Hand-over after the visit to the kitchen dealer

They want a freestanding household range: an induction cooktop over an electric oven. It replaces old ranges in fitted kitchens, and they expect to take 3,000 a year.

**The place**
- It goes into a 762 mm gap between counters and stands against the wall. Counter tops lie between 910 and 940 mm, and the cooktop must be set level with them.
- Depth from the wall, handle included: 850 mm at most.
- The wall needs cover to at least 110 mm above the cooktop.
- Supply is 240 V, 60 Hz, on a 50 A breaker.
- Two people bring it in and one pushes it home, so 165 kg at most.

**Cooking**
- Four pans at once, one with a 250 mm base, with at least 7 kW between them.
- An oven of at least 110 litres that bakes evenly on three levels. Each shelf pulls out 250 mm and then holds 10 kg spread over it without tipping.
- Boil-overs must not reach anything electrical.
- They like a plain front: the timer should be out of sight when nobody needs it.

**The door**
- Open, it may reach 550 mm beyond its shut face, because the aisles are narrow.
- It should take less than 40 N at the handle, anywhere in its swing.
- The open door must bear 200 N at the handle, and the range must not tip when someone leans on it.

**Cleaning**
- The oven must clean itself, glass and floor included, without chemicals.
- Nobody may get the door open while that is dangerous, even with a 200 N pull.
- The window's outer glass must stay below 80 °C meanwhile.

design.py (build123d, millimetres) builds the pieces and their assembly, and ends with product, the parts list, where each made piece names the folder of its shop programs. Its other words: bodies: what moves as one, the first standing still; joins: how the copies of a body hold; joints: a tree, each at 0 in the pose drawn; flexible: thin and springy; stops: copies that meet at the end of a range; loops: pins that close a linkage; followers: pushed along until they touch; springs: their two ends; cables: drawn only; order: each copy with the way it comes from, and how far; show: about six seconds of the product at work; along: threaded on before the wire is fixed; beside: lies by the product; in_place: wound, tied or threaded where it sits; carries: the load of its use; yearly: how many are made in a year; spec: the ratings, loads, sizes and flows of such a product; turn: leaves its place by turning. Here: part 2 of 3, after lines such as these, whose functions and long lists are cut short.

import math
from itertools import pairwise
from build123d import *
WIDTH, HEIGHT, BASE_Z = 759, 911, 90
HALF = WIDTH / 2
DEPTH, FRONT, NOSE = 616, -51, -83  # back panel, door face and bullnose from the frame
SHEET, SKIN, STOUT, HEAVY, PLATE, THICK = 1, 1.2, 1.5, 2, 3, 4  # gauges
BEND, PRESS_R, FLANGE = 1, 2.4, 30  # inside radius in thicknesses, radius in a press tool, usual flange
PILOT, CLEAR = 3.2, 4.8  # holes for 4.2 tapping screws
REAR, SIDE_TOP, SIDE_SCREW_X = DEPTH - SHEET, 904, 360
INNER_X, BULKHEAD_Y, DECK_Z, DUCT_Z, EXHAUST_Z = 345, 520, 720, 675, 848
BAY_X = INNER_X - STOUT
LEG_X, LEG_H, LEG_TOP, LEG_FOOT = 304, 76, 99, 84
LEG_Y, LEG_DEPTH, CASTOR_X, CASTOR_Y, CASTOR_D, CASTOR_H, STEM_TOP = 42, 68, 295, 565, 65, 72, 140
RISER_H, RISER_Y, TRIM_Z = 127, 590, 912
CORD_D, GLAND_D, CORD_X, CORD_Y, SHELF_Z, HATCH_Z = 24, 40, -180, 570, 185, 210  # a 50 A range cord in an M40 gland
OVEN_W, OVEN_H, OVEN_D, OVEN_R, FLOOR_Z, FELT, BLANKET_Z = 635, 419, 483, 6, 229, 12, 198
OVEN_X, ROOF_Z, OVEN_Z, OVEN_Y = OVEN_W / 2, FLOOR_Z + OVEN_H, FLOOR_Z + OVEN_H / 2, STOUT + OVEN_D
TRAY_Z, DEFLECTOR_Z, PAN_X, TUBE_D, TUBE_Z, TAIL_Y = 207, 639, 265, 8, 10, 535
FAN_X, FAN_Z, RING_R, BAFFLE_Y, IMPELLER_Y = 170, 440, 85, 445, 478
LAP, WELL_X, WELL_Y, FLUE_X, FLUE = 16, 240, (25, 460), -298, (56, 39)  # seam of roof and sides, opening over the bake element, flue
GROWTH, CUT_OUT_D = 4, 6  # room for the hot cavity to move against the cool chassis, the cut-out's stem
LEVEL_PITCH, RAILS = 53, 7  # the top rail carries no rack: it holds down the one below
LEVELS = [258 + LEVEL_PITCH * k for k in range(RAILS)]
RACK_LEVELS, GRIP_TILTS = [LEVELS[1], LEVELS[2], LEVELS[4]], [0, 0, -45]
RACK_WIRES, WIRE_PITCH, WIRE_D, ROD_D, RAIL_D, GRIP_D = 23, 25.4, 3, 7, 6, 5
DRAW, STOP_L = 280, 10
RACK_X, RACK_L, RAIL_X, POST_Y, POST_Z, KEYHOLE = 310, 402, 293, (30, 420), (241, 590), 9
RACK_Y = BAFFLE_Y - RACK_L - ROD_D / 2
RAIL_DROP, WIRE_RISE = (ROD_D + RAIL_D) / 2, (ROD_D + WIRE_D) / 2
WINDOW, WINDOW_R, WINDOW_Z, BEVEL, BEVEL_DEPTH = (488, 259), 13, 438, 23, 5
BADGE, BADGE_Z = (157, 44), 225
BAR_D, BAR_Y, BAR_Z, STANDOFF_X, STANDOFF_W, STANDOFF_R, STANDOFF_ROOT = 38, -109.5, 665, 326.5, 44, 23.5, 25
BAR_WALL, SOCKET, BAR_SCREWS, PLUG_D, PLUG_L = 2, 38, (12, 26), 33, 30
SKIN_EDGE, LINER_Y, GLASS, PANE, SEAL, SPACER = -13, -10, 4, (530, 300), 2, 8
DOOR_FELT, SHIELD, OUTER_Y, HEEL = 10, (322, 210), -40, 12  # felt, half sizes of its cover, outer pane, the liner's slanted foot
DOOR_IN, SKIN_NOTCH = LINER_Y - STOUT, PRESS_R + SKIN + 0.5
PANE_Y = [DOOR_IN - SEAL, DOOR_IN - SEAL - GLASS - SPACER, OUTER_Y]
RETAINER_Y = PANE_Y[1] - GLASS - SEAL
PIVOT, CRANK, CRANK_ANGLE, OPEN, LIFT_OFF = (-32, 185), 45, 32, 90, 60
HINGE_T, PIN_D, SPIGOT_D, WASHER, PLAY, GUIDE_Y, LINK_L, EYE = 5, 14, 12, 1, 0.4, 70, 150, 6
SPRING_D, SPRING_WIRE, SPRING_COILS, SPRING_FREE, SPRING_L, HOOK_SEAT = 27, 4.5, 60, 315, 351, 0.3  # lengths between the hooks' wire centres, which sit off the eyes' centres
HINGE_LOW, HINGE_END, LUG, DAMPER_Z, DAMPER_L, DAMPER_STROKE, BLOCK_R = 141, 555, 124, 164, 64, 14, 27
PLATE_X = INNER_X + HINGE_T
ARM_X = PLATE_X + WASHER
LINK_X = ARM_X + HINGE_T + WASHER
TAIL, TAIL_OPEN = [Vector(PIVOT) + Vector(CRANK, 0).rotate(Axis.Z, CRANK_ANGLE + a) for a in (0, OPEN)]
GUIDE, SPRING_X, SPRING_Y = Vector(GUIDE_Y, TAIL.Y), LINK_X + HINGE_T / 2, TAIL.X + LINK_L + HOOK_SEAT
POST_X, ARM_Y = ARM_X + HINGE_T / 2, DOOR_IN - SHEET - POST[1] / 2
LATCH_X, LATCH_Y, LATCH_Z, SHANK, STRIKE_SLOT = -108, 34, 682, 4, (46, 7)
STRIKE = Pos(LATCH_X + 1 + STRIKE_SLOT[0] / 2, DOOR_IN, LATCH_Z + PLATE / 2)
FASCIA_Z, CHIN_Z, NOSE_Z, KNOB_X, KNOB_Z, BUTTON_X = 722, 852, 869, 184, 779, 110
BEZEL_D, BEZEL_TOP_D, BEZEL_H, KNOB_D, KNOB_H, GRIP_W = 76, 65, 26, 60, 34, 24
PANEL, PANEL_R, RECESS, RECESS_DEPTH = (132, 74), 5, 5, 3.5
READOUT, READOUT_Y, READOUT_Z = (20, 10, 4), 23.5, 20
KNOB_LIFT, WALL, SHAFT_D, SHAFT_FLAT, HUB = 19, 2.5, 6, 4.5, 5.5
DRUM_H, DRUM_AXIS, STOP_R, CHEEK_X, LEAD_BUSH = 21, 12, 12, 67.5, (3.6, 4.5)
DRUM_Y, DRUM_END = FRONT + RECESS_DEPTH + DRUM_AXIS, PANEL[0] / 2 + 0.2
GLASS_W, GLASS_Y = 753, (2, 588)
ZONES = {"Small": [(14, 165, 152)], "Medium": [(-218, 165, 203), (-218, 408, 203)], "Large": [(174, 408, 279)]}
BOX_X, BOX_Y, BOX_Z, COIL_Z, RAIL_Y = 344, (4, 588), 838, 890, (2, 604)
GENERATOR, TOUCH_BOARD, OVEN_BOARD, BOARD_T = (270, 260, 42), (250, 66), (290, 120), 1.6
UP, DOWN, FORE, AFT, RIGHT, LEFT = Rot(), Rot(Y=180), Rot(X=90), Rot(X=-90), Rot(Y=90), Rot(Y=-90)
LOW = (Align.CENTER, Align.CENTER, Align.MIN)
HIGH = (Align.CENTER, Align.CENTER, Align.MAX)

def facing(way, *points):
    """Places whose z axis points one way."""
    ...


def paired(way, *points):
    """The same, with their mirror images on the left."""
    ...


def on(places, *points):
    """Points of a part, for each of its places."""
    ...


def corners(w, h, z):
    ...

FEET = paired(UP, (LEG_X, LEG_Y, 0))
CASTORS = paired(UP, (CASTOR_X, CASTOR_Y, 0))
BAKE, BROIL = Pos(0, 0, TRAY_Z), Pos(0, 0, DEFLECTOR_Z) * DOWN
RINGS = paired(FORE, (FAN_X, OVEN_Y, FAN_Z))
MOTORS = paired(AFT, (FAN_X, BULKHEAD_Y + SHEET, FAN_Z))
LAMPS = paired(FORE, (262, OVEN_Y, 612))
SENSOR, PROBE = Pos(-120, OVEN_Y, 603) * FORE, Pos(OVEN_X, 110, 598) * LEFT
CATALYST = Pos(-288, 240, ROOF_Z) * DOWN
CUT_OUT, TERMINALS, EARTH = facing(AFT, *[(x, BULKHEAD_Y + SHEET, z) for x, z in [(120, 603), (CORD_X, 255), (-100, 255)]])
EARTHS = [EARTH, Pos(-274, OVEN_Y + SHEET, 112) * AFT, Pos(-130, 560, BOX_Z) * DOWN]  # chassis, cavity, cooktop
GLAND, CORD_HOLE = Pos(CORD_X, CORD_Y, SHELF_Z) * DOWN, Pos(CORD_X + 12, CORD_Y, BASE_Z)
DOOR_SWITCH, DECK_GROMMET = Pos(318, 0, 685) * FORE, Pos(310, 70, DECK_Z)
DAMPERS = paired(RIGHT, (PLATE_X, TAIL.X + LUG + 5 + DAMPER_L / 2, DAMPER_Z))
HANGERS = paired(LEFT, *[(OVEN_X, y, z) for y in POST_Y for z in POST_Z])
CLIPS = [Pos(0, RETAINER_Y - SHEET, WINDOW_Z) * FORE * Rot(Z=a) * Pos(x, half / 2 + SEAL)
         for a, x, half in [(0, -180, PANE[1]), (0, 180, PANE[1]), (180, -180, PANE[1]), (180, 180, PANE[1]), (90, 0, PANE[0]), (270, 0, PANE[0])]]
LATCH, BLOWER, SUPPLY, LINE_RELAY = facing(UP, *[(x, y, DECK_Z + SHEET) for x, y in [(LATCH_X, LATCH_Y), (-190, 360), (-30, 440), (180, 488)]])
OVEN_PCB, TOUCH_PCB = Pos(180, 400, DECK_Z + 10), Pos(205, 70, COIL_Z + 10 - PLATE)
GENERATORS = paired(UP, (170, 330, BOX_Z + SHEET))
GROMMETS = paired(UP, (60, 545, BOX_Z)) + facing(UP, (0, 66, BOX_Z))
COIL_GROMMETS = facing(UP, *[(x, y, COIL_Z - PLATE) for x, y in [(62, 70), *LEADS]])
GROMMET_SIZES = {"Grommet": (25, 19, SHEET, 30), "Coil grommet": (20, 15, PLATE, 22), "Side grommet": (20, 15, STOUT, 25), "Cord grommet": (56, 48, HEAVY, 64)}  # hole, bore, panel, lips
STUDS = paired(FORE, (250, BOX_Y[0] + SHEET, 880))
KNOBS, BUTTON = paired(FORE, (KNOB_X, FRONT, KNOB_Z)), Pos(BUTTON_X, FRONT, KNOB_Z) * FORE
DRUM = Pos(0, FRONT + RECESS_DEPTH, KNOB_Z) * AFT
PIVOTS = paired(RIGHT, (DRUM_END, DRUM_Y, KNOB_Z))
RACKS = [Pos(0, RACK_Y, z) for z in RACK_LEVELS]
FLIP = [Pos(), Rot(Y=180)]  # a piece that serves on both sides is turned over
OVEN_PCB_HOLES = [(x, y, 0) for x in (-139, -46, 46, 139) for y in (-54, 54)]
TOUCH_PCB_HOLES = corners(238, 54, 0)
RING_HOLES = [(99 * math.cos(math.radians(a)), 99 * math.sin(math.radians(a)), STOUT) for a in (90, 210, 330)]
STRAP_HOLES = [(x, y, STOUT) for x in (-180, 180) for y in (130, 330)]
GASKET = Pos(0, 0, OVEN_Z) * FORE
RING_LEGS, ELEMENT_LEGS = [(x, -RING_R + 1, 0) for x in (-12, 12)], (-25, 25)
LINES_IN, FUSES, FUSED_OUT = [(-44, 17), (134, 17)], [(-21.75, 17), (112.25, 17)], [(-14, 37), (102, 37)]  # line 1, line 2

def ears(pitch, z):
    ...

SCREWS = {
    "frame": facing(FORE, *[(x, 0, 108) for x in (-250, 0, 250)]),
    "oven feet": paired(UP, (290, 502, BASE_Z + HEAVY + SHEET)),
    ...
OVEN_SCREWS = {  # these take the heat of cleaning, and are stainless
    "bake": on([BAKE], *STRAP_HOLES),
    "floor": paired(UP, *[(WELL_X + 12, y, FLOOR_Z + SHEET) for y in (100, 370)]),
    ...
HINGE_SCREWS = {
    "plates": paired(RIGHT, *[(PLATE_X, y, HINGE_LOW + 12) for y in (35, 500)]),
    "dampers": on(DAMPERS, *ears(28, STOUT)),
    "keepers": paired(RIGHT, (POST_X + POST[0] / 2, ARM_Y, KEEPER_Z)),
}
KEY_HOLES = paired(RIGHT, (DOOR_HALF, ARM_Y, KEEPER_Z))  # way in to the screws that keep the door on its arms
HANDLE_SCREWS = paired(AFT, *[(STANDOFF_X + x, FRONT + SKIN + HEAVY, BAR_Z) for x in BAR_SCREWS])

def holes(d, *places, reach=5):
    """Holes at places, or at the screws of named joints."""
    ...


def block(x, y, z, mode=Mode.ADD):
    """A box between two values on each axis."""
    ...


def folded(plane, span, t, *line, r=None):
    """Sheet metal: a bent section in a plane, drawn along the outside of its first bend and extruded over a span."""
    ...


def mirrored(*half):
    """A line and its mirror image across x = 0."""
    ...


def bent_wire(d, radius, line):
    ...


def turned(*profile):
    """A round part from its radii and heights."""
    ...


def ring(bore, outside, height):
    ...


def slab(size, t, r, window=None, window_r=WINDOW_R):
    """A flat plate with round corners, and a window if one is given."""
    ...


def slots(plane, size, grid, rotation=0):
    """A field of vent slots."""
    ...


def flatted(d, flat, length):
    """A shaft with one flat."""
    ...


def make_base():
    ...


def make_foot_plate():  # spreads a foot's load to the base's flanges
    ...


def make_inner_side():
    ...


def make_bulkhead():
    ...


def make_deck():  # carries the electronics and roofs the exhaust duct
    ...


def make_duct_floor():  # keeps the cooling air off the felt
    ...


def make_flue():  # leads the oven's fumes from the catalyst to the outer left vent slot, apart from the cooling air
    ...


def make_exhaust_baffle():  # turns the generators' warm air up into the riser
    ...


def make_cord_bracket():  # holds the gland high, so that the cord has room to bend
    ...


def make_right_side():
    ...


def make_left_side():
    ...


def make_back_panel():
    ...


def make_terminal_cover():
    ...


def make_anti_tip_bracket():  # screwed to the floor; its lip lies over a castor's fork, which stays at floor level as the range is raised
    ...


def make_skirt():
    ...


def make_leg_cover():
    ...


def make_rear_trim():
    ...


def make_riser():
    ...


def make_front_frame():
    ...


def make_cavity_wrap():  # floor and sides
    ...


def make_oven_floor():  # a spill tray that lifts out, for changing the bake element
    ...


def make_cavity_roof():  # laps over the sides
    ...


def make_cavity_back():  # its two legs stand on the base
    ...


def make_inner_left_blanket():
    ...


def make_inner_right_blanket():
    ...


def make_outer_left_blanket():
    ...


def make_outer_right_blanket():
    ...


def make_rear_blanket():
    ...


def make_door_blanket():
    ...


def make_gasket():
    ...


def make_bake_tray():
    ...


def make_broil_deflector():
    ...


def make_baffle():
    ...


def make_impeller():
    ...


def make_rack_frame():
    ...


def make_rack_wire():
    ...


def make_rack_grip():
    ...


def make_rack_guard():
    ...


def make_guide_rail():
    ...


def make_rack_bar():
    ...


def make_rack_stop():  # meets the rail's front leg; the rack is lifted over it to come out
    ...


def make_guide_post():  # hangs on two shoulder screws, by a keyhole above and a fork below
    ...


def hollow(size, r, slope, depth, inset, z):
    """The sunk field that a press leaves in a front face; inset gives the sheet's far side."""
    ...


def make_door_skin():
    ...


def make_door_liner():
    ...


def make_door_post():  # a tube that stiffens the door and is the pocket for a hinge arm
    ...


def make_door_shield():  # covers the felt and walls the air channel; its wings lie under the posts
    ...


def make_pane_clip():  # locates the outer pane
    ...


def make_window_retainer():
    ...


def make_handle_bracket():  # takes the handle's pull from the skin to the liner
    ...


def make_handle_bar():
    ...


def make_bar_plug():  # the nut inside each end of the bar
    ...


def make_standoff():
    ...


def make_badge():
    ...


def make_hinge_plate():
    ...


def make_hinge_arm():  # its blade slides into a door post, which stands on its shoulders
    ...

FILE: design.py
def make_hinge_link():  # its lug meets the damper over the last 20 degrees of closing
    shut, stop = (GUIDE - TAIL).length - 3, (GUIDE - TAIL_OPEN).length - 0.15  # the slot's far end stops the open door
    low = DAMPER_Z - TAIL.Y - 6
    with BuildPart() as link:
        with BuildSketch():
            Polygon((-14, -14), (LUG - 28, -14), (LUG - 12, low), (LUG, low), (LUG, -14), (stop + 8, -14), (LINK_L - 2, -7), (LINK_L + 9, -7),
                    (LINK_L + 9, 7), (LINK_L - 2, 7), (stop + 8, 14), (-14, 14), align=None)
            fillet(vertices().group_by(Axis.X)[0], 13)
            fillet(vertices().filter_by(lambda v: v.X > 0), 2)
            with Locations(((shut + stop) / 2, 0)):
                SlotCenterToCenter(stop - shut, PIN_D + 0.3, mode=Mode.SUBTRACT)
        extrude(amount=HINGE_T)
        holes(PIN_D + 0.3, [UP])
        holes(EYE, [Pos(LINK_L, 0)])
    return link.part

def make_spring_anchor():  # cranked out from the hinge plate into the link's plane
    eye, face = SPRING_Y + SPRING_L + HOOK_SEAT, SPRING_X - THICK / 2
    with BuildPart() as anchor:
        add(folded(Plane.XY, (-8, 8), THICK, (PLATE_X, HINGE_END), (PLATE_X, eye + 29), (face, eye + 16), (face, eye - 9)))
        holes(EYE, facing(RIGHT, (SPRING_X, eye, 0)))
    return anchor.part


RIVET_HEAD, UPSET = (20, 2.5), (15.5, 1.5)
SHOULDERS = {"pivot_rivet": WASHER + HINGE_T + PLAY, "guide_rivet": 2 * (WASHER + HINGE_T) + PLAY}


def rivet_profile(shoulder, is_set):
    """Shoulder rivet: the shoulder seats at z = 0, the spigot is upset behind the plate."""
    (head, high), (wide, thick), r = RIVET_HEAD, UPSET, SPIGOT_D / 2
    tip = -HINGE_T - thick * (1 if is_set else (wide / SPIGOT_D) ** 2)
    tail = [(wide / 2, tip), (wide / 2, -HINGE_T), (r, -HINGE_T)] if is_set else [(r, tip)]
    return [(0, tip), *tail, (r, 0), (PIN_D / 2, 0), (PIN_D / 2, shoulder), (head / 2, shoulder), (head / 2, shoulder + high), (0, shoulder + high)]


def make_pivot_rivet():
    return turned(*rivet_profile(SHOULDERS["pivot_rivet"], True))


def make_guide_rivet():
    return turned(*rivet_profile(SHOULDERS["guide_rivet"], True))


def make_hinge_spring():
    return ring(SPRING_D - 2 * SPRING_WIRE, SPRING_D, SPRING_L)


def make_latch_hook():  # the barb bears in line with the shaft, so a pull on the door cannot turn it
    stop = STOUT - LATCH_Y  # the lug meets the frame when the hook is drawn back
    barb = LATCH_Y - DOOR_IN + HEAVY + 1
    with BuildPart() as hook:
        with BuildSketch():
            Polygon((-10, 9), (4, 16), (barb + 12, 16), (barb + 12, -12), (barb + 3, -12), (barb, -5), (barb, SHANK), (22, SHANK), (10, -9),
                    (-16, -20), (-16, stop), (-28, stop), (-28, -12), align=None)
            fillet(vertices(), 2)
        extrude(amount=PLATE)
        add(flatted(7.2, 5.7, PLATE), mode=Mode.SUBTRACT)
    return hook.part


def make_latch_bracket():  # bears the shaft just over the hook and butts on the frame
    floor = LATCH_Z + PLATE + 1 + STOUT
    with BuildPart() as bracket:
        add(folded(Plane.XZ, (STOUT, LATCH_Y + 14), STOUT, *mirrored((38, DECK_Z), (20, DECK_Z), (20, floor))))
        holes(7.6, [Pos(0, LATCH_Y, floor)])
        holes(PILOT, [Pos(-LATCH_X) * p for p in SCREWS["latch"]])
    return bracket.part


def make_strike_plate():
    return slab((90, 19), HEAVY, 3, STRIKE_SLOT, 1)  # clears the bend of the liner's top


# Control panel
def make_bullnose():
    x, lap = HALF - STOUT, FRONT + SKIN
    return folded(Plane.YZ, (-x, x), SKIN, (0, HEIGHT - 15), (0, HEIGHT), (NOSE, HEIGHT), (NOSE, NOSE_Z), (lap, CHIN_Z), (lap, CHIN_Z - 18))


OPENING = (PANEL[0] + 2, PANEL[1] + 2)


def fascia_form(inset, more=0):
    """The outside (inset 0) or inside of the fascia, as a solid."""
    x = HALF - STOUT + more
    with BuildPart() as form:
        block((-x, x), (FRONT + inset, more - 1), (FASCIA_Z + inset, CHIN_Z - 1 + more))
        fillet(form.edges().filter_by(Axis.X).sort_by_distance((0, FRONT, 0))[0], PRESS_R + SKIN - inset)
        add(hollow(OPENING, PANEL_R + 1, RECESS, RECESS_DEPTH, inset, KNOB_Z), mode=Mode.SUBTRACT)
    return form.part


def make_fascia():
    with BuildPart() as fascia:
        add(fascia_form(0))
        add(fascia_form(SKIN), mode=Mode.SUBTRACT)
        with Locations(Pos(0, FRONT + 10, KNOB_Z) * FORE):
            add(slab(OPENING, 10, PANEL_R + 1), mode=Mode.SUBTRACT)
        holes(10.5, KNOBS)
        holes(8.2, [BUTTON])
        holes(CLEAR, "cradle")
    return fascia.part


def make_right_end():
    x, low, high = HALF - STOUT, FASCIA_Z + 25, HEIGHT - 22
    with BuildPart() as end:
        with BuildSketch(Plane.YZ.offset(x)):
            Polygon((0, FASCIA_Z), (0, HEIGHT), (NOSE, HEIGHT), (NOSE, NOSE_Z), (FRONT, CHIN_Z + 0.6), (FRONT, FASCIA_Z), align=None)
            fillet(vertices(), 2 * SKIN)
        extrude(amount=STOUT)
        block((x, HALF), (-3 * STOUT, 0), (low - 2, high + 2), Mode.SUBTRACT)  # bend reliefs
        add(folded(Plane.XY, (low, high), STOUT, (HALF, -10), (HALF, 0), (HALF - FLANGE, 0)))
        holes(PILOT, "controls")
    return end.part


def make_left_end():
    return mirror(make_right_end(), Plane.YZ)


def make_bezel():
    r, top, floor = BEZEL_D / 2, BEZEL_TOP_D / 2, KNOB_LIFT - 1
    with BuildPart() as bezel:
        with BuildSketch(Plane.XZ):
            Polygon((r, 0), (top, BEZEL_H), (KNOB_D / 2 + 0.9, BEZEL_H), (KNOB_D / 2 + 0.6, floor), (14, floor), (13.4, 2), (5.25, 2), (5.25, 0),
                    (15.4, 0), (16, floor - 2), (top, floor - 2), (r - 2, 0), align=None)  # nut well and hollow back
            fillet(vertices().filter_by(lambda v: v.Y > 1 and v.X > 6), 0.7)
        revolve(axis=Axis.Z)
    return bezel.part


def knob_form(inset):
    """Domed skirt and bar grip, outside (inset 0) or inside."""
    r, grip = KNOB_D / 2 - inset, GRIP_W / 2 - inset
    domes = []
    for edge, crown in ((10 - inset, 16 - inset), (KNOB_H - 5 - inset, KNOB_H - inset)):
        with BuildPart() as dome:
            with BuildSketch(Plane.XZ):
                with BuildLine():
                    rim = (r - edge * math.tan(math.radians(3)), edge)
                    Polyline((0, crown), (0, 0), (r, 0), rim)
                    TangentArc((0, crown), rim, tangent=(1, 0))
                make_face()
            revolve(axis=Axis.Z)
        domes.append(dome.part)
    with BuildPart() as form:
        with BuildSketch(Plane.XZ):
            Polygon(*mirrored((grip + 6, 0), (grip + 5, 16 - inset / 2), (grip + 2, 18 - inset / 2), (grip - 0.5, KNOB_H + 1)), align=None)
        extrude(amount=KNOB_D, both=True)
        add(domes[1], mode=Mode.INTERSECT)
        add(domes[0])
    return form.part


def make_knob():
    seat = KNOB_H - WALL - 0.5
    with BuildPart() as knob:
        add(knob_form(0))
        fillet(knob.faces().sort_by(Axis.Z)[-1].edges().filter_by(lambda e: e.length > 20 and e.center().Z > KNOB_H - 6 and abs(e.center().X) + abs(e.center().Y) > 10), 1.5)
        add(knob_form(WALL), mode=Mode.SUBTRACT)
        with Locations((0, 0, seat - 2 * HUB)):  # hub for a 6 mm shaft with a 4.5 flat: a tapered guide, then the seat
            Cone(4.4, 4.6, 2 * HUB + 1.5, align=LOW)
            Cone(SHAFT_D / 2 + 0.15, SHAFT_D / 2 + 0.02, HUB, align=LOW, mode=Mode.SUBTRACT)
        with Locations((0, 0, seat - HUB)):
            add(flatted(SHAFT_D - 0.04, SHAFT_FLAT - 0.04, HUB), mode=Mode.SUBTRACT)
        with BuildSketch(Plane.XY.offset(seat - 2 * HUB)):  # slit, so that a steel ring can close the hub
            Rectangle(12, 2)
        extrude(amount=2 * HUB - 1, taper=1, mode=Mode.SUBTRACT)
    return knob.part


def readout_window():
    """The drafted opening in the end of the grip."""
    with BuildPart() as window:
        with BuildSketch(Plane((0, READOUT_Y, READOUT_Z), x_dir=(1, 0, 0), z_dir=(0, 1, 0))):
            RectangleRounded(*READOUT[:2], 1)
        extrude(amount=KNOB_D, taper=-1)
    return window.part


def make_heat_knob():  # shows the temperature in a window
    with BuildPart() as knob:
        add(make_knob())
        add(readout_window(), mode=Mode.SUBTRACT)
    return knob.part


def panel_casting():
    with BuildPart() as panel:
        with BuildSketch(Plane.XY.offset(DRUM_H)):
            RectangleRounded(PANEL[0] + 0.7, PANEL[1] + 0.7, PANEL_R + 0.35)
        extrude(amount=-DRUM_H, taper=1)
        fillet(panel.faces().sort_by(Axis.Z)[0].edges(), 1.5)
        with BuildSketch(Plane.XY.offset(DRUM_H)):  # hollow, with ribs for the pivots and the stop pin
            RectangleRounded(PANEL[0] - 4, PANEL[1] - 4, PANEL_R - 2)
            with Locations([(x * PANEL[0] / 2, y) for x in (-1, 1) for y in (0, -STOP_R)]):
                RectangleRounded(20, 5.4, 2, mode=Mode.SUBTRACT)
            with Locations((-PANEL[0] / 2, -STOP_R)):
                RectangleRounded(20, LEAD_BUSH[1] + 2.5, 2, mode=Mode.SUBTRACT)
            fillet(vertices().filter_by(lambda v: abs(v.X) > PANEL[0] / 2 - 2.1 and abs(v.Y) < 20), 1.6)
        extrude(amount=WALL - DRUM_H, taper=1.5, mode=Mode.SUBTRACT)
        fillet(panel.faces().filter_by(Plane.XY).sort_by(Axis.Z)[1].edges(), 0.5)
    return panel.part


def make_turning_panel():  # turned by a finger, with no motor
    with BuildPart() as panel:
        add(panel_casting())
        holes(3, paired(RIGHT, (DRUM_END, 0, DRUM_AXIS)), reach=14)  # M3 pivots
        holes(2.97, facing(RIGHT, (DRUM_END, -STOP_R, DRUM_AXIS)), reach=14)  # stop pin
        holes(LEAD_BUSH[1] + 0.1, facing(LEFT, (-DRUM_END, -STOP_R, DRUM_AXIS)), reach=14)  # cable bush
    return panel.part


def make_cradle():
    x, low, track = CHEEK_X + STOUT, FASCIA_Z + SKIN, CenterArc((0, 0), STOP_R, -88.6, 177.2)
    with BuildPart() as cradle:
        add(folded(Plane.XZ, (DRUM_Y - 9, DRUM_Y + 22), STOUT, *mirrored((x, KNOB_Z + 20), (x, low))))
        for side, width in ((1, 3.6), (-1, LEAD_BUSH[1] + 1)):  # the ends of the right slot stop the panel; the display's lead swings in the left one
            with BuildSketch(Plane((0, DRUM_Y, KNOB_Z), x_dir=(0, 1, 0), z_dir=(1, 0, 0))):
                SlotArc(track.edge(), width)
                Circle(2.8)
            extrude(amount=side * x, mode=Mode.SUBTRACT)
        holes(PILOT, "cradle")
    return cradle.part

# Cooktop
def make_cooktop_rail():
    half = (RAIL_Y[1] - RAIL_Y[0]) / 2
    with BuildPart() as rail:
        add(folded(Plane.XZ, (-half, half), SHEET, (HALF, HEIGHT), (HALF, SIDE_TOP), (BOX_X + SHEET, SIDE_TOP), (BOX_X + SHEET, 865)))
        places = [Pos(0, -sum(RAIL_Y) / 2) * p for p in SCREWS["rails"] + SCREWS["cooktop"]]
        holes(CLEAR, places, [Rot(Z=180) * places[-1]])
    return rail.part


def make_cooktop_box():
    (front, rear), top, gap = BOX_Y, SIDE_TOP + SHEET, 3 * SHEET
    with BuildPart() as box:
        add(folded(Plane.YZ, (gap - BOX_X, BOX_X - gap), SHEET, (front + 20, top), (front, top), (front, BOX_Z), (rear, BOX_Z), (rear, top), (rear - 20, top)))
        add(folded(Plane.XZ, (front + gap, rear - gap), SHEET, *mirrored((BOX_X, top - 10), (BOX_X, BOX_Z))))
        for generator in GENERATORS:  # air comes in under the generators and leaves at the back
            add(slots(Plane(generator * Pos(0, -50)), (90, 8), (16, 0, 7, 1), 90), mode=Mode.SUBTRACT)
        add(slots(Plane((0, rear, 865), x_dir=(1, 0, 0), z_dir=(0, 1, 0)), (60, 8), (75, 16, 8, 2)), mode=Mode.SUBTRACT)
        holes(CLEAR, "rails")
        holes(PILOT, "generators")
        holes(5, STUDS, EARTHS[2:])
        holes(25, GROMMETS)
    return box.part


def make_coil_plate():  # flanged all round, to keep the coils against the glass
    x, front, rear, gap = BOX_X - SHEET, BOX_Y[0] + 24, BOX_Y[1] - 24, 3 * PLATE
    with BuildPart() as plate:
        add(folded(Plane.XZ, (front + gap, rear - gap), PLATE, *mirrored((x, BOX_Z + SHEET), (x, COIL_Z))))
        add(folded(Plane.YZ, (gap - x, x - gap), PLATE, (front, COIL_Z - FLANGE), (front, COIL_Z), (rear, COIL_Z), (rear, COIL_Z - FLANGE)))
        holes(PILOT, "rails", reach=6)
        holes(20, COIL_GROMMETS)
        holes(4.2, on([TOUCH_PCB], *TOUCH_PCB_HOLES), reach=11)
    return plate.part


def board(size, mounts):
    with BuildPart() as bare:
        add(slab(size, BOARD_T, 3))
        holes(3.2, facing(UP, *mounts))
    return bare.part


def make_touch_board():
    return board(TOUCH_BOARD, TOUCH_PCB_HOLES)


def make_oven_board():
    with BuildPart() as bare:
        add(board(OVEN_BOARD, OVEN_PCB_HOLES))
        holes(2.7, facing(UP, *FUSES))  # for the fuse holders
    return bare.part


# Bought parts, by their outsides
def make_screw(d, length, head, high, point=0):
    tip = [(0.1 * d, -length), (d / 2, point - length)] if point else [(0.38 * d, -length), (d / 2, 0.12 * d - length)]
    with BuildPart() as screw:
        add(turned((0, -length), *tip, (d / 2, 0), (head / 2, 0), (head / 2, high / 2), (0.31 * head, high), (0, high)))
        with Locations(Pos(0, 0, high), Pos(0, 0, high) * Rot(Z=90)):
            Box(d, d / 5, high, mode=Mode.SUBTRACT)
    return screw.part


def make_nut(d, flats, high):
    with BuildPart() as nut:
        with BuildSketch():
            RegularPolygon(flats / 2, 6, major_radius=False)
            Circle(d / 2, mode=Mode.SUBTRACT)
        extrude(amount=high)
    return nut.part


def stack(*steps, start=0):
    """A round part from the diameters and lengths of its steps."""
    profile = [(0, start)]
    for d, length in steps:
        profile += [(d / 2, start), (d / 2, start := start + length)]
    return turned(*profile, (0, start))


def unit(body, pitch, t, width=14, hole=CLEAR):
    """A housing with two fixing ears."""
    with BuildPart() as part:
        add(body)
        Box(pitch + 12, width, t, align=LOW)
        holes(hole, facing(UP, *ears(pitch, 0)))
    return part.part


def make_grommet(hole, bore, panel, lips):  # the lips taper, as a lead-in
    r, lip = hole / 2, lips / 2
    half = [(bore / 2, -2), (r - 0.5, -2), (lip, -0.5), (lip, 0), (r, 0)]
    return turned(*half, *[(x, panel - z) for x, z in reversed(half)])


def make_hole_plug():  # a cap with spring fingers
    with BuildPart() as plug:
        add(turned((0, 1), (5, 1), (7, 0), (5.4, 0), (5.4, -SKIN), (5.9, -SKIN), (5, -6), (4.6, -6), (5.1, -2), (5.1, 0.3), (0, 0.3)))
        with PolarLocations(0, 4, angular_range=180):
            Box(14, 1.6, 6, align=HIGH, mode=Mode.SUBTRACT)
    return plug.part


def make_edge_seal(size):
    with BuildPart() as seal:
        add(slab((size[0] + 4.6, size[1] + 4.6), GLASS, 1, size, 2))
        block((-size[0] / 2, size[0] / 2), (size[1] / 2 - 1.5, size[1] / 2 + 2.3), (GLASS, GLASS + TRIM_Z - HEIGHT + 0.3))
    return seal.part


def make_castor_bracket():  # set by half turns of its M12 stem, and locked by a nut
    with BuildPart() as bracket:
        block((-25, 25), (-20, 20), (CASTOR_H - PLATE, CASTOR_H))
        add(stack((12, STEM_TOP - CASTOR_H), start=CASTOR_H))
        for side in (-1, 1):
            block((side * 13, side * 15), (-14, 14), (CASTOR_D / 2 - 10, CASTOR_H))
        with Locations(Pos(0, 0, CASTOR_D / 2) * RIGHT):
            Cylinder(4, 34)
    return bracket.part


def make_damper_body():
    with BuildPart() as body:
        add(unit(Box(12, DAMPER_L, SPRING_X - PLATE_X + 6, align=LOW), 28, STOUT, hole=5.3))
        with Locations(Pos(0, -DAMPER_L / 2, SPRING_X - PLATE_X) * FORE):
            Hole(2.05, 30)
    return body.part


def make_door_plunger():
    with BuildPart() as plunger:
        add(stack((5, 8 - LINER_Y), start=-8))
        fillet(plunger.faces().sort_by(Axis.Z)[-1].edges(), 2.2)
    return plunger.part


def make_element():
    with BuildPart() as element:
        loop = mirrored((ELEMENT_LEGS[1], TAIL_Y), (ELEMENT_LEGS[1], 440), (225, 440), (225, 70), (135, 70), (135, 380), (45, 380), (45, 70))
        add(bent_wire(TUBE_D, 30, [(x, y, TUBE_Z) for x, y in loop]))
        for _, y, _ in STRAP_HOLES[:2]:
            block((-232, 232), (y - 6, y + 6), (0, STOUT))  # straps, with a clip for each run
            with Locations([(x, y) for x, _ in loop[3:-3:2] + loop[-4:-3]]):
                Box(4, 8, TUBE_Z - 2, align=LOW)
        holes(CLEAR, facing(UP, *STRAP_HOLES))
    return element.part


def make_ring_element():
    high = 20
    with BuildPart() as element:
        with BuildSketch(Plane.XZ.rotated((0, 0, -86))), Locations((RING_R, high)):
            Circle(TUBE_D / 2)
        revolve(axis=Axis.Z, revolution_arc=352)
        with Locations([(x, y, high - 1) for x, y, _ in RING_LEGS]):
            Cylinder(3, TAIL_Y - OVEN_Y + high, align=HIGH)
        with PolarLocations(RING_R, 3, start_angle=90):
            Box(3, 10, high - 2, align=LOW)
            Box(20, 10, STOUT, align=(Align.MIN, Align.CENTER, Align.MIN))
        holes(CLEAR, facing(UP, *RING_HOLES))
    return element.part


def make_fan_motor():
    with BuildPart() as motor:
        add(unit(stack((30, 10)), 80, HEAVY, 20))
        block((-30, 30), (-22, 42), (10, 30))
        block((-18, 18), (24, 53), (4, 41))
        Cylinder(4.05, 60, mode=Mode.SUBTRACT)
    return motor.part


def make_fan_shaft():
    reach = BULKHEAD_Y + SHEET - IMPELLER_Y
    with BuildPart() as shaft:
        add(stack((8, reach + 32), start=-reach))
        with Locations((0, 0, -reach - 9)):
            add(flatted(6, 5, 9))
    return shaft.part


def make_latch_shaft():
    reach = DECK_Z + SHEET - LATCH_Z
    with BuildPart() as shaft:
        add(stack((7, reach + 8 - PLATE), start=PLATE - reach))
        with Locations((0, 0, -reach)):
            add(flatted(7, 5.5, PLATE))
            Hole(1.5, 9)
    return shaft.part


def make_blower_frame():
    with BuildPart() as frame:
        add(slab((120, 120), 4, 6))
        Cylinder(59.8, 25, align=LOW)
        Hole(57.5)
        Cylinder(32, 3.6, align=LOW)
        Box(118, 5, 3.6, align=LOW)
        holes(CLEAR, facing(UP, *corners(105, 105, 0)))
    return frame.part


def make_blower_rotor():
    with BuildPart() as rotor:
        add(stack((64, 20), start=4))
        with PolarLocations(42, 7), Locations(Pos(0, 0, 14) * Rot(X=40)):
            Box(26, 26, 1.2)
    return rotor.part


def make_coil(d):
    """Ferrite bars, litz winding, thermal pad and central sensor."""
    top = HEIGHT - GLASS - COIL_Z
    with BuildPart() as coil:
        with PolarLocations(d / 4 + 8, 8):
            Box(d / 2 - 24, 15, 5, align=LOW)
        add(turned((0, 5), (d / 2, 5), (d / 2, 13), (d / 2 - 3, 13), (d / 2 - 3, top), (20, top), (20, 7), (7, 7), (7, top), (0, top)))
    return coil.part


def make_selector_shaft():
    length = KNOB_LIFT + KNOB_H - WALL - 0.5
    with BuildPart() as shaft:
        add(stack((SHAFT_D, length - 4), start=-8))
        with Locations((0, 0, length - 12)):
            add(flatted(SHAFT_D, SHAFT_FLAT, 12))
    return shaft.part


def make_heat_control_shaft():  # hollow, for the read-out's lead
    with BuildPart() as shaft:
        add(make_selector_shaft())
        Cylinder(1.1, 100, mode=Mode.SUBTRACT)
        block((-SHAFT_D, SHAFT_D), (-1, 1), (KNOB_LIFT + KNOB_H - WALL - 5, KNOB_LIFT + KNOB_H), Mode.SUBTRACT)
    return shaft.part


def make_lamp_holder():
    return turned((0, -60), (14, -60), (14, -26), (17, -26), (17, -8), (18.3, -1), (17, -1), (17, 0), (23, 0), (23, 1), (15, 1), (15, -24), (0, -24))


def make_lamp_glass():
    return turned((0, 22), (12, 22), (17, 17), (17, 5), (21, 5), (21, 1), (15, 1), (15, -8), (13, -8), (13, 16), (10, 19), (0, 19))


def hinge_place(side, x, point=(0, 0)):
    """A flat hinge piece of one plate's thickness, x from the middle on either side."""
    return Plane.YZ.offset(x if side > 0 else -x - HINGE_T).location * Pos(*point)


def pins(x, point):
    return paired(RIGHT, (x, *tuple(point)[:2]))


if __name__ == "__main__":
    screw, hinge_screw = make_screw(4.2, 9.5, 8, 3.5, 3.4), make_screw(4.8, 13, 9.1, 4, 3.8)
    m3, m5 = make_screw(3, 6, 5.6, 2.4), make_screw(5, 60, 9.5, 3.7)
    inner_side, cover, castor, wheel = make_inner_side(), make_leg_cover(), make_castor_bracket(), ring(8.2, CASTOR_D, 25)
    foot, foot_nut, weld_nut = stack((50, 7), (19, 7), (12, STEM_TOP - 14)), make_nut(12, 18, 6), make_nut(12, 18, 10.8)
    element, ring_element, impeller, motor, shaft = make_element(), make_ring_element(), make_impeller(), make_fan_motor(), make_fan_shaft()
    frame, wire, bar, grip, guard = make_rack_frame(), make_rack_wire(), make_rack_bar(), make_rack_grip(), make_rack_guard()
    rail, post, top_rail = make_guide_rail(), make_guide_post(), make_cooktop_rail()
    plate, arm, link, rivet = make_hinge_plate(), make_hinge_arm(), make_hinge_link(), make_pivot_rivet()
    pane, opening = slab(PANE, GLASS, 5), (WINDOW[0] + 8, WINDOW[1] + 8)
    seal, spacer = slab(PANE, SEAL + 0.4, 5, opening), slab(PANE, SPACER + 1, 5, opening)
    standoff, door_post, bracket, knob, bezel = make_standoff(), make_door_post(), make_handle_bracket(), make_knob(), make_bezel()
    selector = stack((24, 18), (10, SKIN + 9), start=-18 - SKIN) - stack((6.1, 20), start=-8.1)
    generator = unit(Box(*GENERATOR, align=LOW), GENERATOR[0] + 20, HEAVY, 40)
    bush, cheek = turned((2.03, -1.4), (2.75, -1.4), (2.75, 0), (4.75, 0), (4.75, 0.75), (2.03, 0.75)), CHEEK_X + STOUT - DRUM_END
    glass_size, glass_at = (GLASS_W, GLASS_Y[1] - GLASS_Y[0]), Pos(0, sum(GLASS_Y) / 2, HEIGHT - GLASS)
    wrap = (OVEN_W + 2 * SHEET + 4 * FELT, ROOF_Z + SHEET - BLANKET_Z + 4 * FELT)
    window = [Pos(0, y, WINDOW_Z) * FORE for y in PANE_Y]
    assembly = Compound(children=[
        Pos() * make_base(),  # Base-1
        *[Pos(x) * inner_side for x in (0, -INNER_X - BAY_X)],  # Inner side
        Pos() * make_bulkhead(),  # Bulkhead-1
        Pos() * make_deck(),  # Deck-1
        Pos() * make_duct_floor(),  # Duct floor-1
        Pos(FLUE_X, 0, DUCT_Z) * make_flue(),  # Flue-1
        Pos() * make_exhaust_baffle(),  # Exhaust baffle-1
        Pos() * make_cord_bracket(),  # Cord bracket-1
        Pos() * make_right_side(),  # Right side-1
        Pos() * make_left_side(),  # Left side-1
        Pos() * make_back_panel(),  # Back panel-1
        Pos(-160, DEPTH, HATCH_Z) * AFT * make_terminal_cover(),  # Terminal cover-1
        CASTORS[0] * make_anti_tip_bracket(),  # Anti-tip bracket-1
        Pos() * make_skirt(),  # Skirt-1
        Pos() * make_rear_trim(),  # Rear trim-1
        Pos() * make_riser(),  # Riser-1
        *[at * cover for at in FEET],  # Leg cover
        *[at * foot for at in FEET],  # Levelling foot
        *[at * foot_nut for at in on(FEET, (0, 0, LEG_H - SKIN - 6), (0, 0, LEG_H), (0, 0, BASE_Z - 6)) + on(CASTORS, (0, 0, BASE_Z - 6))],  # Foot nut
        *[at * make_foot_plate() for at in on(FEET + CASTORS, (0, 0, BASE_Z + HEAVY))],  # Foot plate
        *[at * weld_nut for at in on(FEET + CASTORS, (0, 0, BASE_Z + HEAVY + THICK))],  # Weld nut
        *[at * castor for at in CASTORS],  # Castor bracket
        *[at * RIGHT * wheel for at in on(CASTORS, (-12.5, 0, CASTOR_D / 2))],  # Castor wheel
        Pos() * make_front_frame(),  # Front frame-1
        Pos() * make_cavity_wrap(),  # Cavity wrap-1
        Pos() * make_cavity_roof(),  # Cavity roof-1
        Pos() * make_cavity_back(),  # Cavity back-1
        Pos() * make_oven_floor(),  # Oven floor-1
        Pos() * make_inner_left_blanket(),  # Inner left blanket-1
        Pos() * make_inner_right_blanket(),  # Inner right blanket-1
        Pos() * make_outer_left_blanket(),  # Outer left blanket-1
        Pos() * make_outer_right_blanket(),  # Outer right blanket-1
        *[Pos(0, y, (BLANKET_Z + ROOF_Z + SHEET) / 2) * FORE * slab((wrap[0] + 1, wrap[1] + 1), 10, 3 * FELT + 0.5, wrap, 3 * FELT) for y in (180, 410)],  # Blanket band
        *[Pos(0, k * (FELT - 0.5)) * make_rear_blanket() for k in range(3)],  # Rear blanket
        GASKET * make_gasket(),  # Door gasket-1
        Pos() * make_bake_tray(),  # Bake tray-1
        Pos() * make_broil_deflector(),  # Broil deflector-1
        Pos() * make_baffle(),  # Baffle-1
        BAKE * element,  # Bake element-1
        BROIL * element,  # Broil element-1
        *[at * ring_element for at in RINGS],  # Ring element
        *[at * motor for at in MOTORS],  # Fan motor
        *[at * shaft for at in MOTORS],  # Fan shaft
        *[at * Rot(Z=180) * impeller for at in on(RINGS, (0, 0, OVEN_Y - IMPELLER_Y))],  # Impeller
        *[at * make_nut(6, 10, 6) for at in on(RINGS, (0, 0, OVEN_Y - IMPELLER_Y + SHEET))],  # Impeller nut
        *[at * make_lamp_holder() for at in LAMPS],  # Lamp holder
        *[at * make_lamp_glass() for at in LAMPS],  # Lamp glass
        SENSOR * unit(stack((8, 48), (5, 90), start=-45), 26, SHEET),  # Oven sensor-1
        PROBE * stack((10, 22), (16, 3), start=-22),  # Probe socket-1
        PROBE * Pos(0, 0, -SHEET - 5) * make_nut(10, 16, 5),  # Panel nut-1
        CATALYST * Rot(Z=90) * (unit(stack((28, 50), (36, SHEET), start=-50), 56, SHEET) - Cylinder(12, 120)),  # Catalyst-1
        CUT_OUT * unit(Box(44, 30, 24, align=LOW) + stack((CUT_OUT_D, 130), start=-130), 60, SHEET),  # Thermal cut-out-1
        LINE_RELAY * unit(Box(52, 35, 30, align=LOW), 66, HEAVY),  # Line relay-1
        TERMINALS * unit(Box(66, 30, 22, align=LOW), 80, PLATE),  # Terminal block-1
        *[at * stack((5, 12)) for at in on(EARTHS, (0, 0, -SHEET)) + STUDS],  # Stud
        *[at * (make_nut(5, 8, 5) + ring(5, 11.8, 1)) for at in EARTHS],  # Earth nut
        GLAND * (stack((GLAND_D, 9), (50, 9), (45, 27), start=-9) - Cylinder(CORD_D / 2 + 1, 80)),  # Cord gland-1
        GLAND * Pos(0, 0, -HEAVY - 5) * make_nut(GLAND_D, 46, 5),  # Gland nut-1
        CORD_HOLE * make_grommet(*GROMMET_SIZES["Cord grommet"]),  # Cord grommet-1
        *[at * DOWN * (ring(4, 15, 1) + ring(4, 6, 5)) for at in on(HANGERS, (0, 0, -SHEET))],  # Guide nut
        *[at * stack((4, 6), (6, HEAVY + 0.5), (9.5, 2), start=-6) for at in HANGERS],  # Guide screw
        *[at * post for at in facing(UP, *[(x, y, 0) for x in (OVEN_X - HEAVY, -OVEN_X) for y in POST_Y])],  # Guide post
        *[Pos(0, sum(POST_Y) / 2, z - RAIL_DROP) * side * rail for side in FLIP for z in LEVELS],  # Guide rail
        *[at * frame for at in RACKS],  # Rack frame
        *[at * bar for at in on(RACKS, (0, 70), (0, 200), (0, 330))],  # Rack bar

        *[at * wire for at in on(RACKS, *[((k - RACK_WIRES // 2) * WIRE_PITCH, 0) for k in range(RACK_WIRES)])],  # Rack wire
        *[at * Pos(0, -WIRE_RISE - (WIRE_D + GRIP_D) / 2, -1) * Rot(X=tilt) * grip for at, tilt in zip(RACKS, GRIP_TILTS)],  # Rack grip
        *[at * guard for at in on(RACKS, (0, RACK_L - 18))],  # Rack guard
        *[at * make_rack_stop() for at in on(RACKS, *[(side * (RACK_X - 2), POST_Y[0] + RAIL_DROP + DRAW - RACK_Y, -ROD_D) for side in (-1, 1)])],  # Rack stop
        LATCH * (unit(stack((49, 30)), 60, SHEET) - Cylinder(3.55, 16.2)),  # Latch motor-1
        LATCH * make_latch_shaft(),  # Latch shaft-1
        Pos(LATCH_X) * make_latch_bracket(),  # Latch bracket-1
        Pos(LATCH_X, LATCH_Y, LATCH_Z) * make_latch_hook(),  # Latch hook-1
        Pos(LATCH_X, LATCH_Y, LATCH_Z - 0.8) * ring(3.2, 9, 0.8),  # Hook washer-1
        Pos(LATCH_X, LATCH_Y, LATCH_Z - 0.8) * DOWN * m3,  # Small screw-1
        BLOWER * make_blower_frame(),  # Cooling fan frame-1
        BLOWER * make_blower_rotor(),  # Cooling fan rotor-1
        SUPPLY * unit(Box(62.5, 51, 28, align=LOW), 78, SHEET),  # Power supply-1
        OVEN_PCB * make_oven_board(),  # Oven board-1
        *[at * Pos(0, 0, -10) * ring(3, 4.2, 10) for at in on([OVEN_PCB], *OVEN_PCB_HOLES) + on([TOUCH_PCB], *TOUCH_PCB_HOLES)],  # Board standoff
        *[at * Pos(0, 0, BOARD_T) * m3 for at in on([OVEN_PCB], *OVEN_PCB_HOLES) + on([TOUCH_PCB], *TOUCH_PCB_HOLES)],  # Small screw
        *[hinge_place(side, INNER_X) * plate for side in (1, -1)],  # Hinge plate
        *[Pos(0, 0, TAIL.Y) * side * make_spring_anchor() for side in FLIP],  # Spring anchor
        *[hinge_place(side, ARM_X) * arm for side in (1, -1)],  # Hinge arm
        *[hinge_place(side, LINK_X, TAIL) * link for side in (1, -1)],  # Hinge link
        *[at * rivet for at in pins(PLATE_X, PIVOT) + pins(ARM_X + HINGE_T, TAIL)],  # Pivot rivet
        *[at * make_guide_rivet() for at in pins(PLATE_X, GUIDE)],  # Guide rivet
        *[at * ring(PIN_D + 0.1, 20, WASHER) for at in pins(PLATE_X, PIVOT) + pins(ARM_X + HINGE_T, TAIL)],  # Hinge washer
        *[at * make_hinge_spring() for at in paired(AFT, (SPRING_X, SPRING_Y, TAIL.Y))],  # Hinge spring
        *[at * make_damper_body() for at in DAMPERS],  # Damper body
        *[at * stack((8, 3), (4, 28)) for at in paired(AFT, (SPRING_X, TAIL.X + LUG, DAMPER_Z))],  # Damper rod
        DOOR_SWITCH * (stack((16, 22), (10, STOUT + 6), start=-22 - STOUT) - Cylinder(2.55, 18)),  # Door switch-1
        DOOR_SWITCH * make_door_plunger(),  # Door plunger-1
        Pos() * make_door_skin(),  # Door skin-1
        Pos() * make_door_liner(),  # Door liner-1
        *[at * door_post for at in paired(UP, (POST_X, ARM_Y, 0))],  # Door post
        *[at * make_hole_plug() for at in KEY_HOLES],  # Hole plug
        STRIKE * FORE * make_strike_plate(),  # Strike plate-1
        Pos(0, 0, WINDOW_Z) * make_window_retainer(),  # Window retainer-1
        *[at * pane for at in window[:2]],  # Inner pane
        window[2] * pane,  # Outer pane-1
        *[at * seal for at in (window[0] * Pos(0, 0, -SEAL - 0.4), *on(window[1:], (0, 0, GLASS)))],  # Pane seal
        window[0] * Pos(0, 0, GLASS - 0.5) * spacer,  # Pane spacer-1
        *[at * Box(17, PANE[1], RETAINER_Y - OUTER_Y, align=HIGH) for at in on(window[2:], *ears(PANE[0] - 17, 0))],  # Pane pad
        window[2] * slab((PANE[0] + 2 * SEAL, PANE[1] + 2 * SEAL), GLASS, 7, PANE, 5),  # Pane tape-1
        window[0] * Pos(0, 0, -SEAL) * slab((PANE[0] + 2 * SEAL, PANE[1] + 2 * SEAL), DOOR_IN - RETAINER_Y, 7, PANE, 5),  # Edge tape-1
        *[Pos(0, DOOR_IN - k * DOOR_FELT, WINDOW_Z) * FORE * make_door_blanket() for k in range(2)],  # Door blanket
        Pos(0, 0, WINDOW_Z) * make_door_shield(),  # Door shield-1
        *[at * make_pane_clip() for at in CLIPS],  # Pane clip
        *[at * bracket for at in paired(UP, (STANDOFF_X + sum(BAR_SCREWS) / 2, 0, BAR_Z))],  # Handle bracket
        Pos(0, BAR_Y, BAR_Z) * make_handle_bar(),  # Handle bar-1
        *[at * make_bar_plug() for at in paired(UP, (STANDOFF_X + sum(BAR_SCREWS) / 2, BAR_Y + (BAR_D - PLUG_D) / 2 - BAR_WALL, BAR_Z))],  # Bar plug
        *[Pos(0, FRONT, BAR_Z) * side * Pos(STANDOFF_X) * FORE * standoff for side in FLIP],  # Standoff
        *[at * m5 for at in HANDLE_SCREWS],  # Handle screw
        Pos(0, FRONT, BADGE_Z) * FORE * make_badge(),  # Badge-1
        Pos() * make_bullnose(),  # Bullnose-1
        Pos() * make_fascia(),  # Fascia-1
        Pos() * make_right_end(),  # Right end-1
        Pos() * make_left_end(),  # Left end-1
        *[at * bezel for at in KNOBS],  # Bezel
        KNOBS[0] * Pos(0, 0, KNOB_LIFT) * make_heat_knob(),  # Heat knob-1
        KNOBS[0] * Pos(0, READOUT_Y, KNOB_LIFT + READOUT_Z) * AFT * slab((READOUT[0] - 0.1, READOUT[1] - 0.1), READOUT[2], 1),  # Read-out-1
        KNOBS[1] * Pos(0, 0, KNOB_LIFT) * knob,  # Knob-1
        *[at * ring(8.92, 9.8, 4) for at in on(KNOBS, (0, 0, KNOB_LIFT + KNOB_H - WALL - 2 * HUB + 1.5))],  # Knob ring
        KNOBS[0] * (selector - Cylinder(1.1, 50)),  # Heat control body-1
        KNOBS[0] * make_heat_control_shaft(),  # Heat control shaft-1
        KNOBS[1] * selector,  # Selector body-1
        KNOBS[1] * make_selector_shaft(),  # Selector shaft-1
        *[at * make_nut(10, 16, 5) for at in [*on(KNOBS, (0, 0, 2)), DOOR_SWITCH]],  # Panel nut
        BUTTON * (stack((8, 18), (10, 1.5), start=-18) - Cylinder(2.6, 12)),  # Light switch-1
        BUTTON * stack((5, 7), start=-5),  # Light button-1
        BUTTON * Pos(0, 0, -SKIN - 4) * make_nut(8, 13, 4),  # Button nut-1
        Pos() * make_cradle(),  # Cradle-1
        DRUM * make_turning_panel(),  # Turning panel-1
        DRUM * Pos(0, 0, DRUM_H) * slab((PANEL[0] - 1, PANEL[1] - 1), 2 * DRUM_AXIS - DRUM_H, PANEL_R),  # Display-1
        *[at * stack((3, 7), (4, 6), (7, 3), start=-7) for at in PIVOTS],  # Pivot screw
        *[at * ring(4.3, 9, 1.2) for at in on(PIVOTS, (0, 0, cheek - STOUT - 1.2))],  # Friction washer
        *[at * bush for at in on(PIVOTS, (0, 0, cheek))],  # Pivot bush
        *[at * ring(4.2, 8, 6 - cheek - 0.75) for at in on(PIVOTS, (0, 0, cheek + 0.75))],  # Disc spring
        Pos(DRUM_END - 8, DRUM_Y, KNOB_Z + STOP_R) * RIGHT * stack((3, 12)),  # Stop pin-1
        Pos(11 - DRUM_END, DRUM_Y, KNOB_Z + STOP_R) * LEFT * ring(*LEAD_BUSH, 16),  # Cable bush-1
        Pos() * make_cooktop_box(),  # Cooktop box-1
        *[Pos(0, sum(RAIL_Y) / 2) * Rot(Z=a) * top_rail for a in (0, 180)],  # Cooktop rail
        Pos() * make_coil_plate(),  # Coil plate-1
        glass_at * slab(glass_size, GLASS, 2),  # Cooktop glass-1
        glass_at * make_edge_seal(glass_size),  # Edge seal-1
        glass_at * Pos(0, 0, -2) * slab((GLASS_W - 3, glass_size[1] - 4), 2, 2, (2 * BOX_X + 8, glass_size[1] - 44)),  # Glazing tape-1
        *[Pos(x, y, COIL_Z) * make_coil(d) for x, y, d in ZONES["Small"]],  # Small coil
        *[Pos(x, y, COIL_Z) * make_coil(d) for x, y, d in ZONES["Medium"]],  # Medium coil
        *[Pos(x, y, COIL_Z) * make_coil(d) for x, y, d in ZONES["Large"]],  # Large coil
        *[at * generator for at in GENERATORS],  # Generator
        *[at * make_grommet(*GROMMET_SIZES["Grommet"]) for at in [*GROMMETS, DECK_GROMMET]],  # Grommet
        *[at * make_grommet(*GROMMET_SIZES["Coil grommet"]) for at in COIL_GROMMETS],  # Coil grommet
        PROBE * Pos(0, 0, OVEN_X - INNER_X) * make_grommet(*GROMMET_SIZES["Side grommet"]),  # Side grommet-1
        Pos(0, BULKHEAD_Y, DECK_Z + 22) * (Pos(0, 0, -8) * Box(660, 6, 11, align=LOW) - Box(660, 2 * SHEET, 8, align=HIGH)),  # Edge guard-1
        TOUCH_PCB * make_touch_board(),  # Touch board-1
        *[at * hinge_screw for joint in HINGE_SCREWS.values() for at in joint],  # Hinge screw
        *[at * screw for joint in OVEN_SCREWS.values() for at in joint],  # Oven screw
        *[at * screw for joint in SCREWS.values() for at in joint],  # Screw
    ])


def copies(piece, last, first=1):
    return [f"{piece}-{n}" for n in range(first, last + 1)]


def made(material, finish, *names, **more):
    return {name: {"folder": name.lower().replace(" ", "_").replace("-", "_"), "material": material, "finish": finish} | more for name in names}


def bought(name, material, finish, grams=None, thread=None):
    """thread: male, diameter, pitch, and its two ends on the z axis."""
    entry = {"bought": name, "material": material, "finish": finish} | ({"grams": grams} if grams else {})
    if thread:
        entry["threads"] = [{"male": thread[0], "d": thread[1], "pitch": thread[2], "from": [0, 0, thread[3]], "to": [0, 0, thread[4]]}]
    return entry


def put(way, travel, *names):
    return {"put": list(names), "from": [round(v, 3) for v in Plane(way).z_dir], "travel": travel}


def drive(*joints, table=SCREWS, piece="Screw", travel=16):
    """The steps that put in the screws of these joints, one for each direction."""
    steps = {}
    for n, (joint, at) in enumerate([(joint, at) for joint, places in table.items() for at in places], 1):
        if joint in joints:
            step = put(at, travel)
            steps.setdefault(tuple(step["from"]), step)["put"].append(f"{piece}-{n}")
    return list(steps.values())


def screws(*joints, **kind):
    return [name for step in drive(*joints, **kind) for name in step["put"]]


def group(name, first, *steps):
    return {"group": name, "steps": [{"put": [first] if isinstance(first, str) else first}, *steps]}


def rack(n):
    """The copies of one rack: frame, bars, wires, grip, guard and stops."""
    return [f"Rack frame-{n}"], copies("Rack bar", 3 * n, 3 * n - 2), copies("Rack wire", RACK_WIRES * n, RACK_WIRES * (n - 1) + 1), [f"Rack grip-{n}"], [f"Rack guard-{n}"], copies("Rack stop", 2 * n, 2 * n - 1)


def guide(n):
    """The rails of one side."""
    return copies("Guide rail", RAILS * n, RAILS * (n - 1) + 1)


def hinge(name, on_body, moves, at, axis, span=None, **more):
    return {"name": name, "type": "hinge", "on": on_body, "moves": moves, "at": list(at), "axis": axis} | ({"range": span} if span else {}) | more


def slide(name, moves, at, axis, travel, **more):
    return {"name": name, "type": "slide", "on": "body", "moves": moves, "at": list(at), "axis": axis, "range": [0, travel]} | more


# Wiring in 200 C silicone; an end is a list of points, from a terminal out to where the harness runs
LOOM_Y, LOOM_Z = 580, 775


def spot(place, *point):
    return (place * Pos(*point)).position


def behind(place, *point):
    """An end on the back of the bulkhead."""
    p = spot(place, *point)
    return [p, Vector(p.X, LOOM_Y, p.Z)]


def above(place, *point):
    """An end on the deck."""
    p = spot(place, *point)
    return [p, Vector(p.X, p.Y, LOOM_Z)]


def cable(d, colour, one, other, moving=()):
    """From one end to another; between deck and back it passes over the bulkhead. moving: the bodies that carry its first points."""
    over = [Vector(p.X, LOOM_Y - 25, LOOM_Z) for p, q in ((one[-1], other[-1]), (other[-1], one[-1])) if p.Y < BULKHEAD_Y < q.Y]
    runs = [(a, b, (b - a).normalized(), min(4 * d, (b - a).length / 3)) for a, b in pairwise([*one, *over, *reversed(other)])]
    marks = [(p, way) for a, b, way, bend in runs for p in (a + way * bend, b - way * bend)]
    marks[0], marks[-1] = (one[0], marks[0][1]), (other[0], marks[-1][1])
    bodies = [*moving, *len(marks) * ["body"]]
    return {"d": d, "finish": f"{colour} silicone rubber", "through": [[body, [round(v, 1) for v in p], [round(v, 2) for v in way]] for body, (p, way) in zip(bodies, marks)]}


def chain(d, colour, *ends):
    return [cable(d, colour, a, b) for a, b in pairwise(ends)]


def line(*points):
    return [Vector(p) for p in points]


def supply_cord():
    """Down from the gland, in a bend of five diameters to the floor, and on to the house's 50 A breaker."""
    r, floor, down, along = 5 * CORD_D, CORD_D / 2, [0, 0, -1], [1, 0, 0]
    marks = [(0, SHELF_Z + 14, down), (0, floor + r, down), (r, floor, along), (2 * r, floor, along)]
    return {"d": CORD_D, "finish": "black rubber", "through": [["body", [CORD_X + x, CORD_Y, z], way] for x, z, way in marks]}
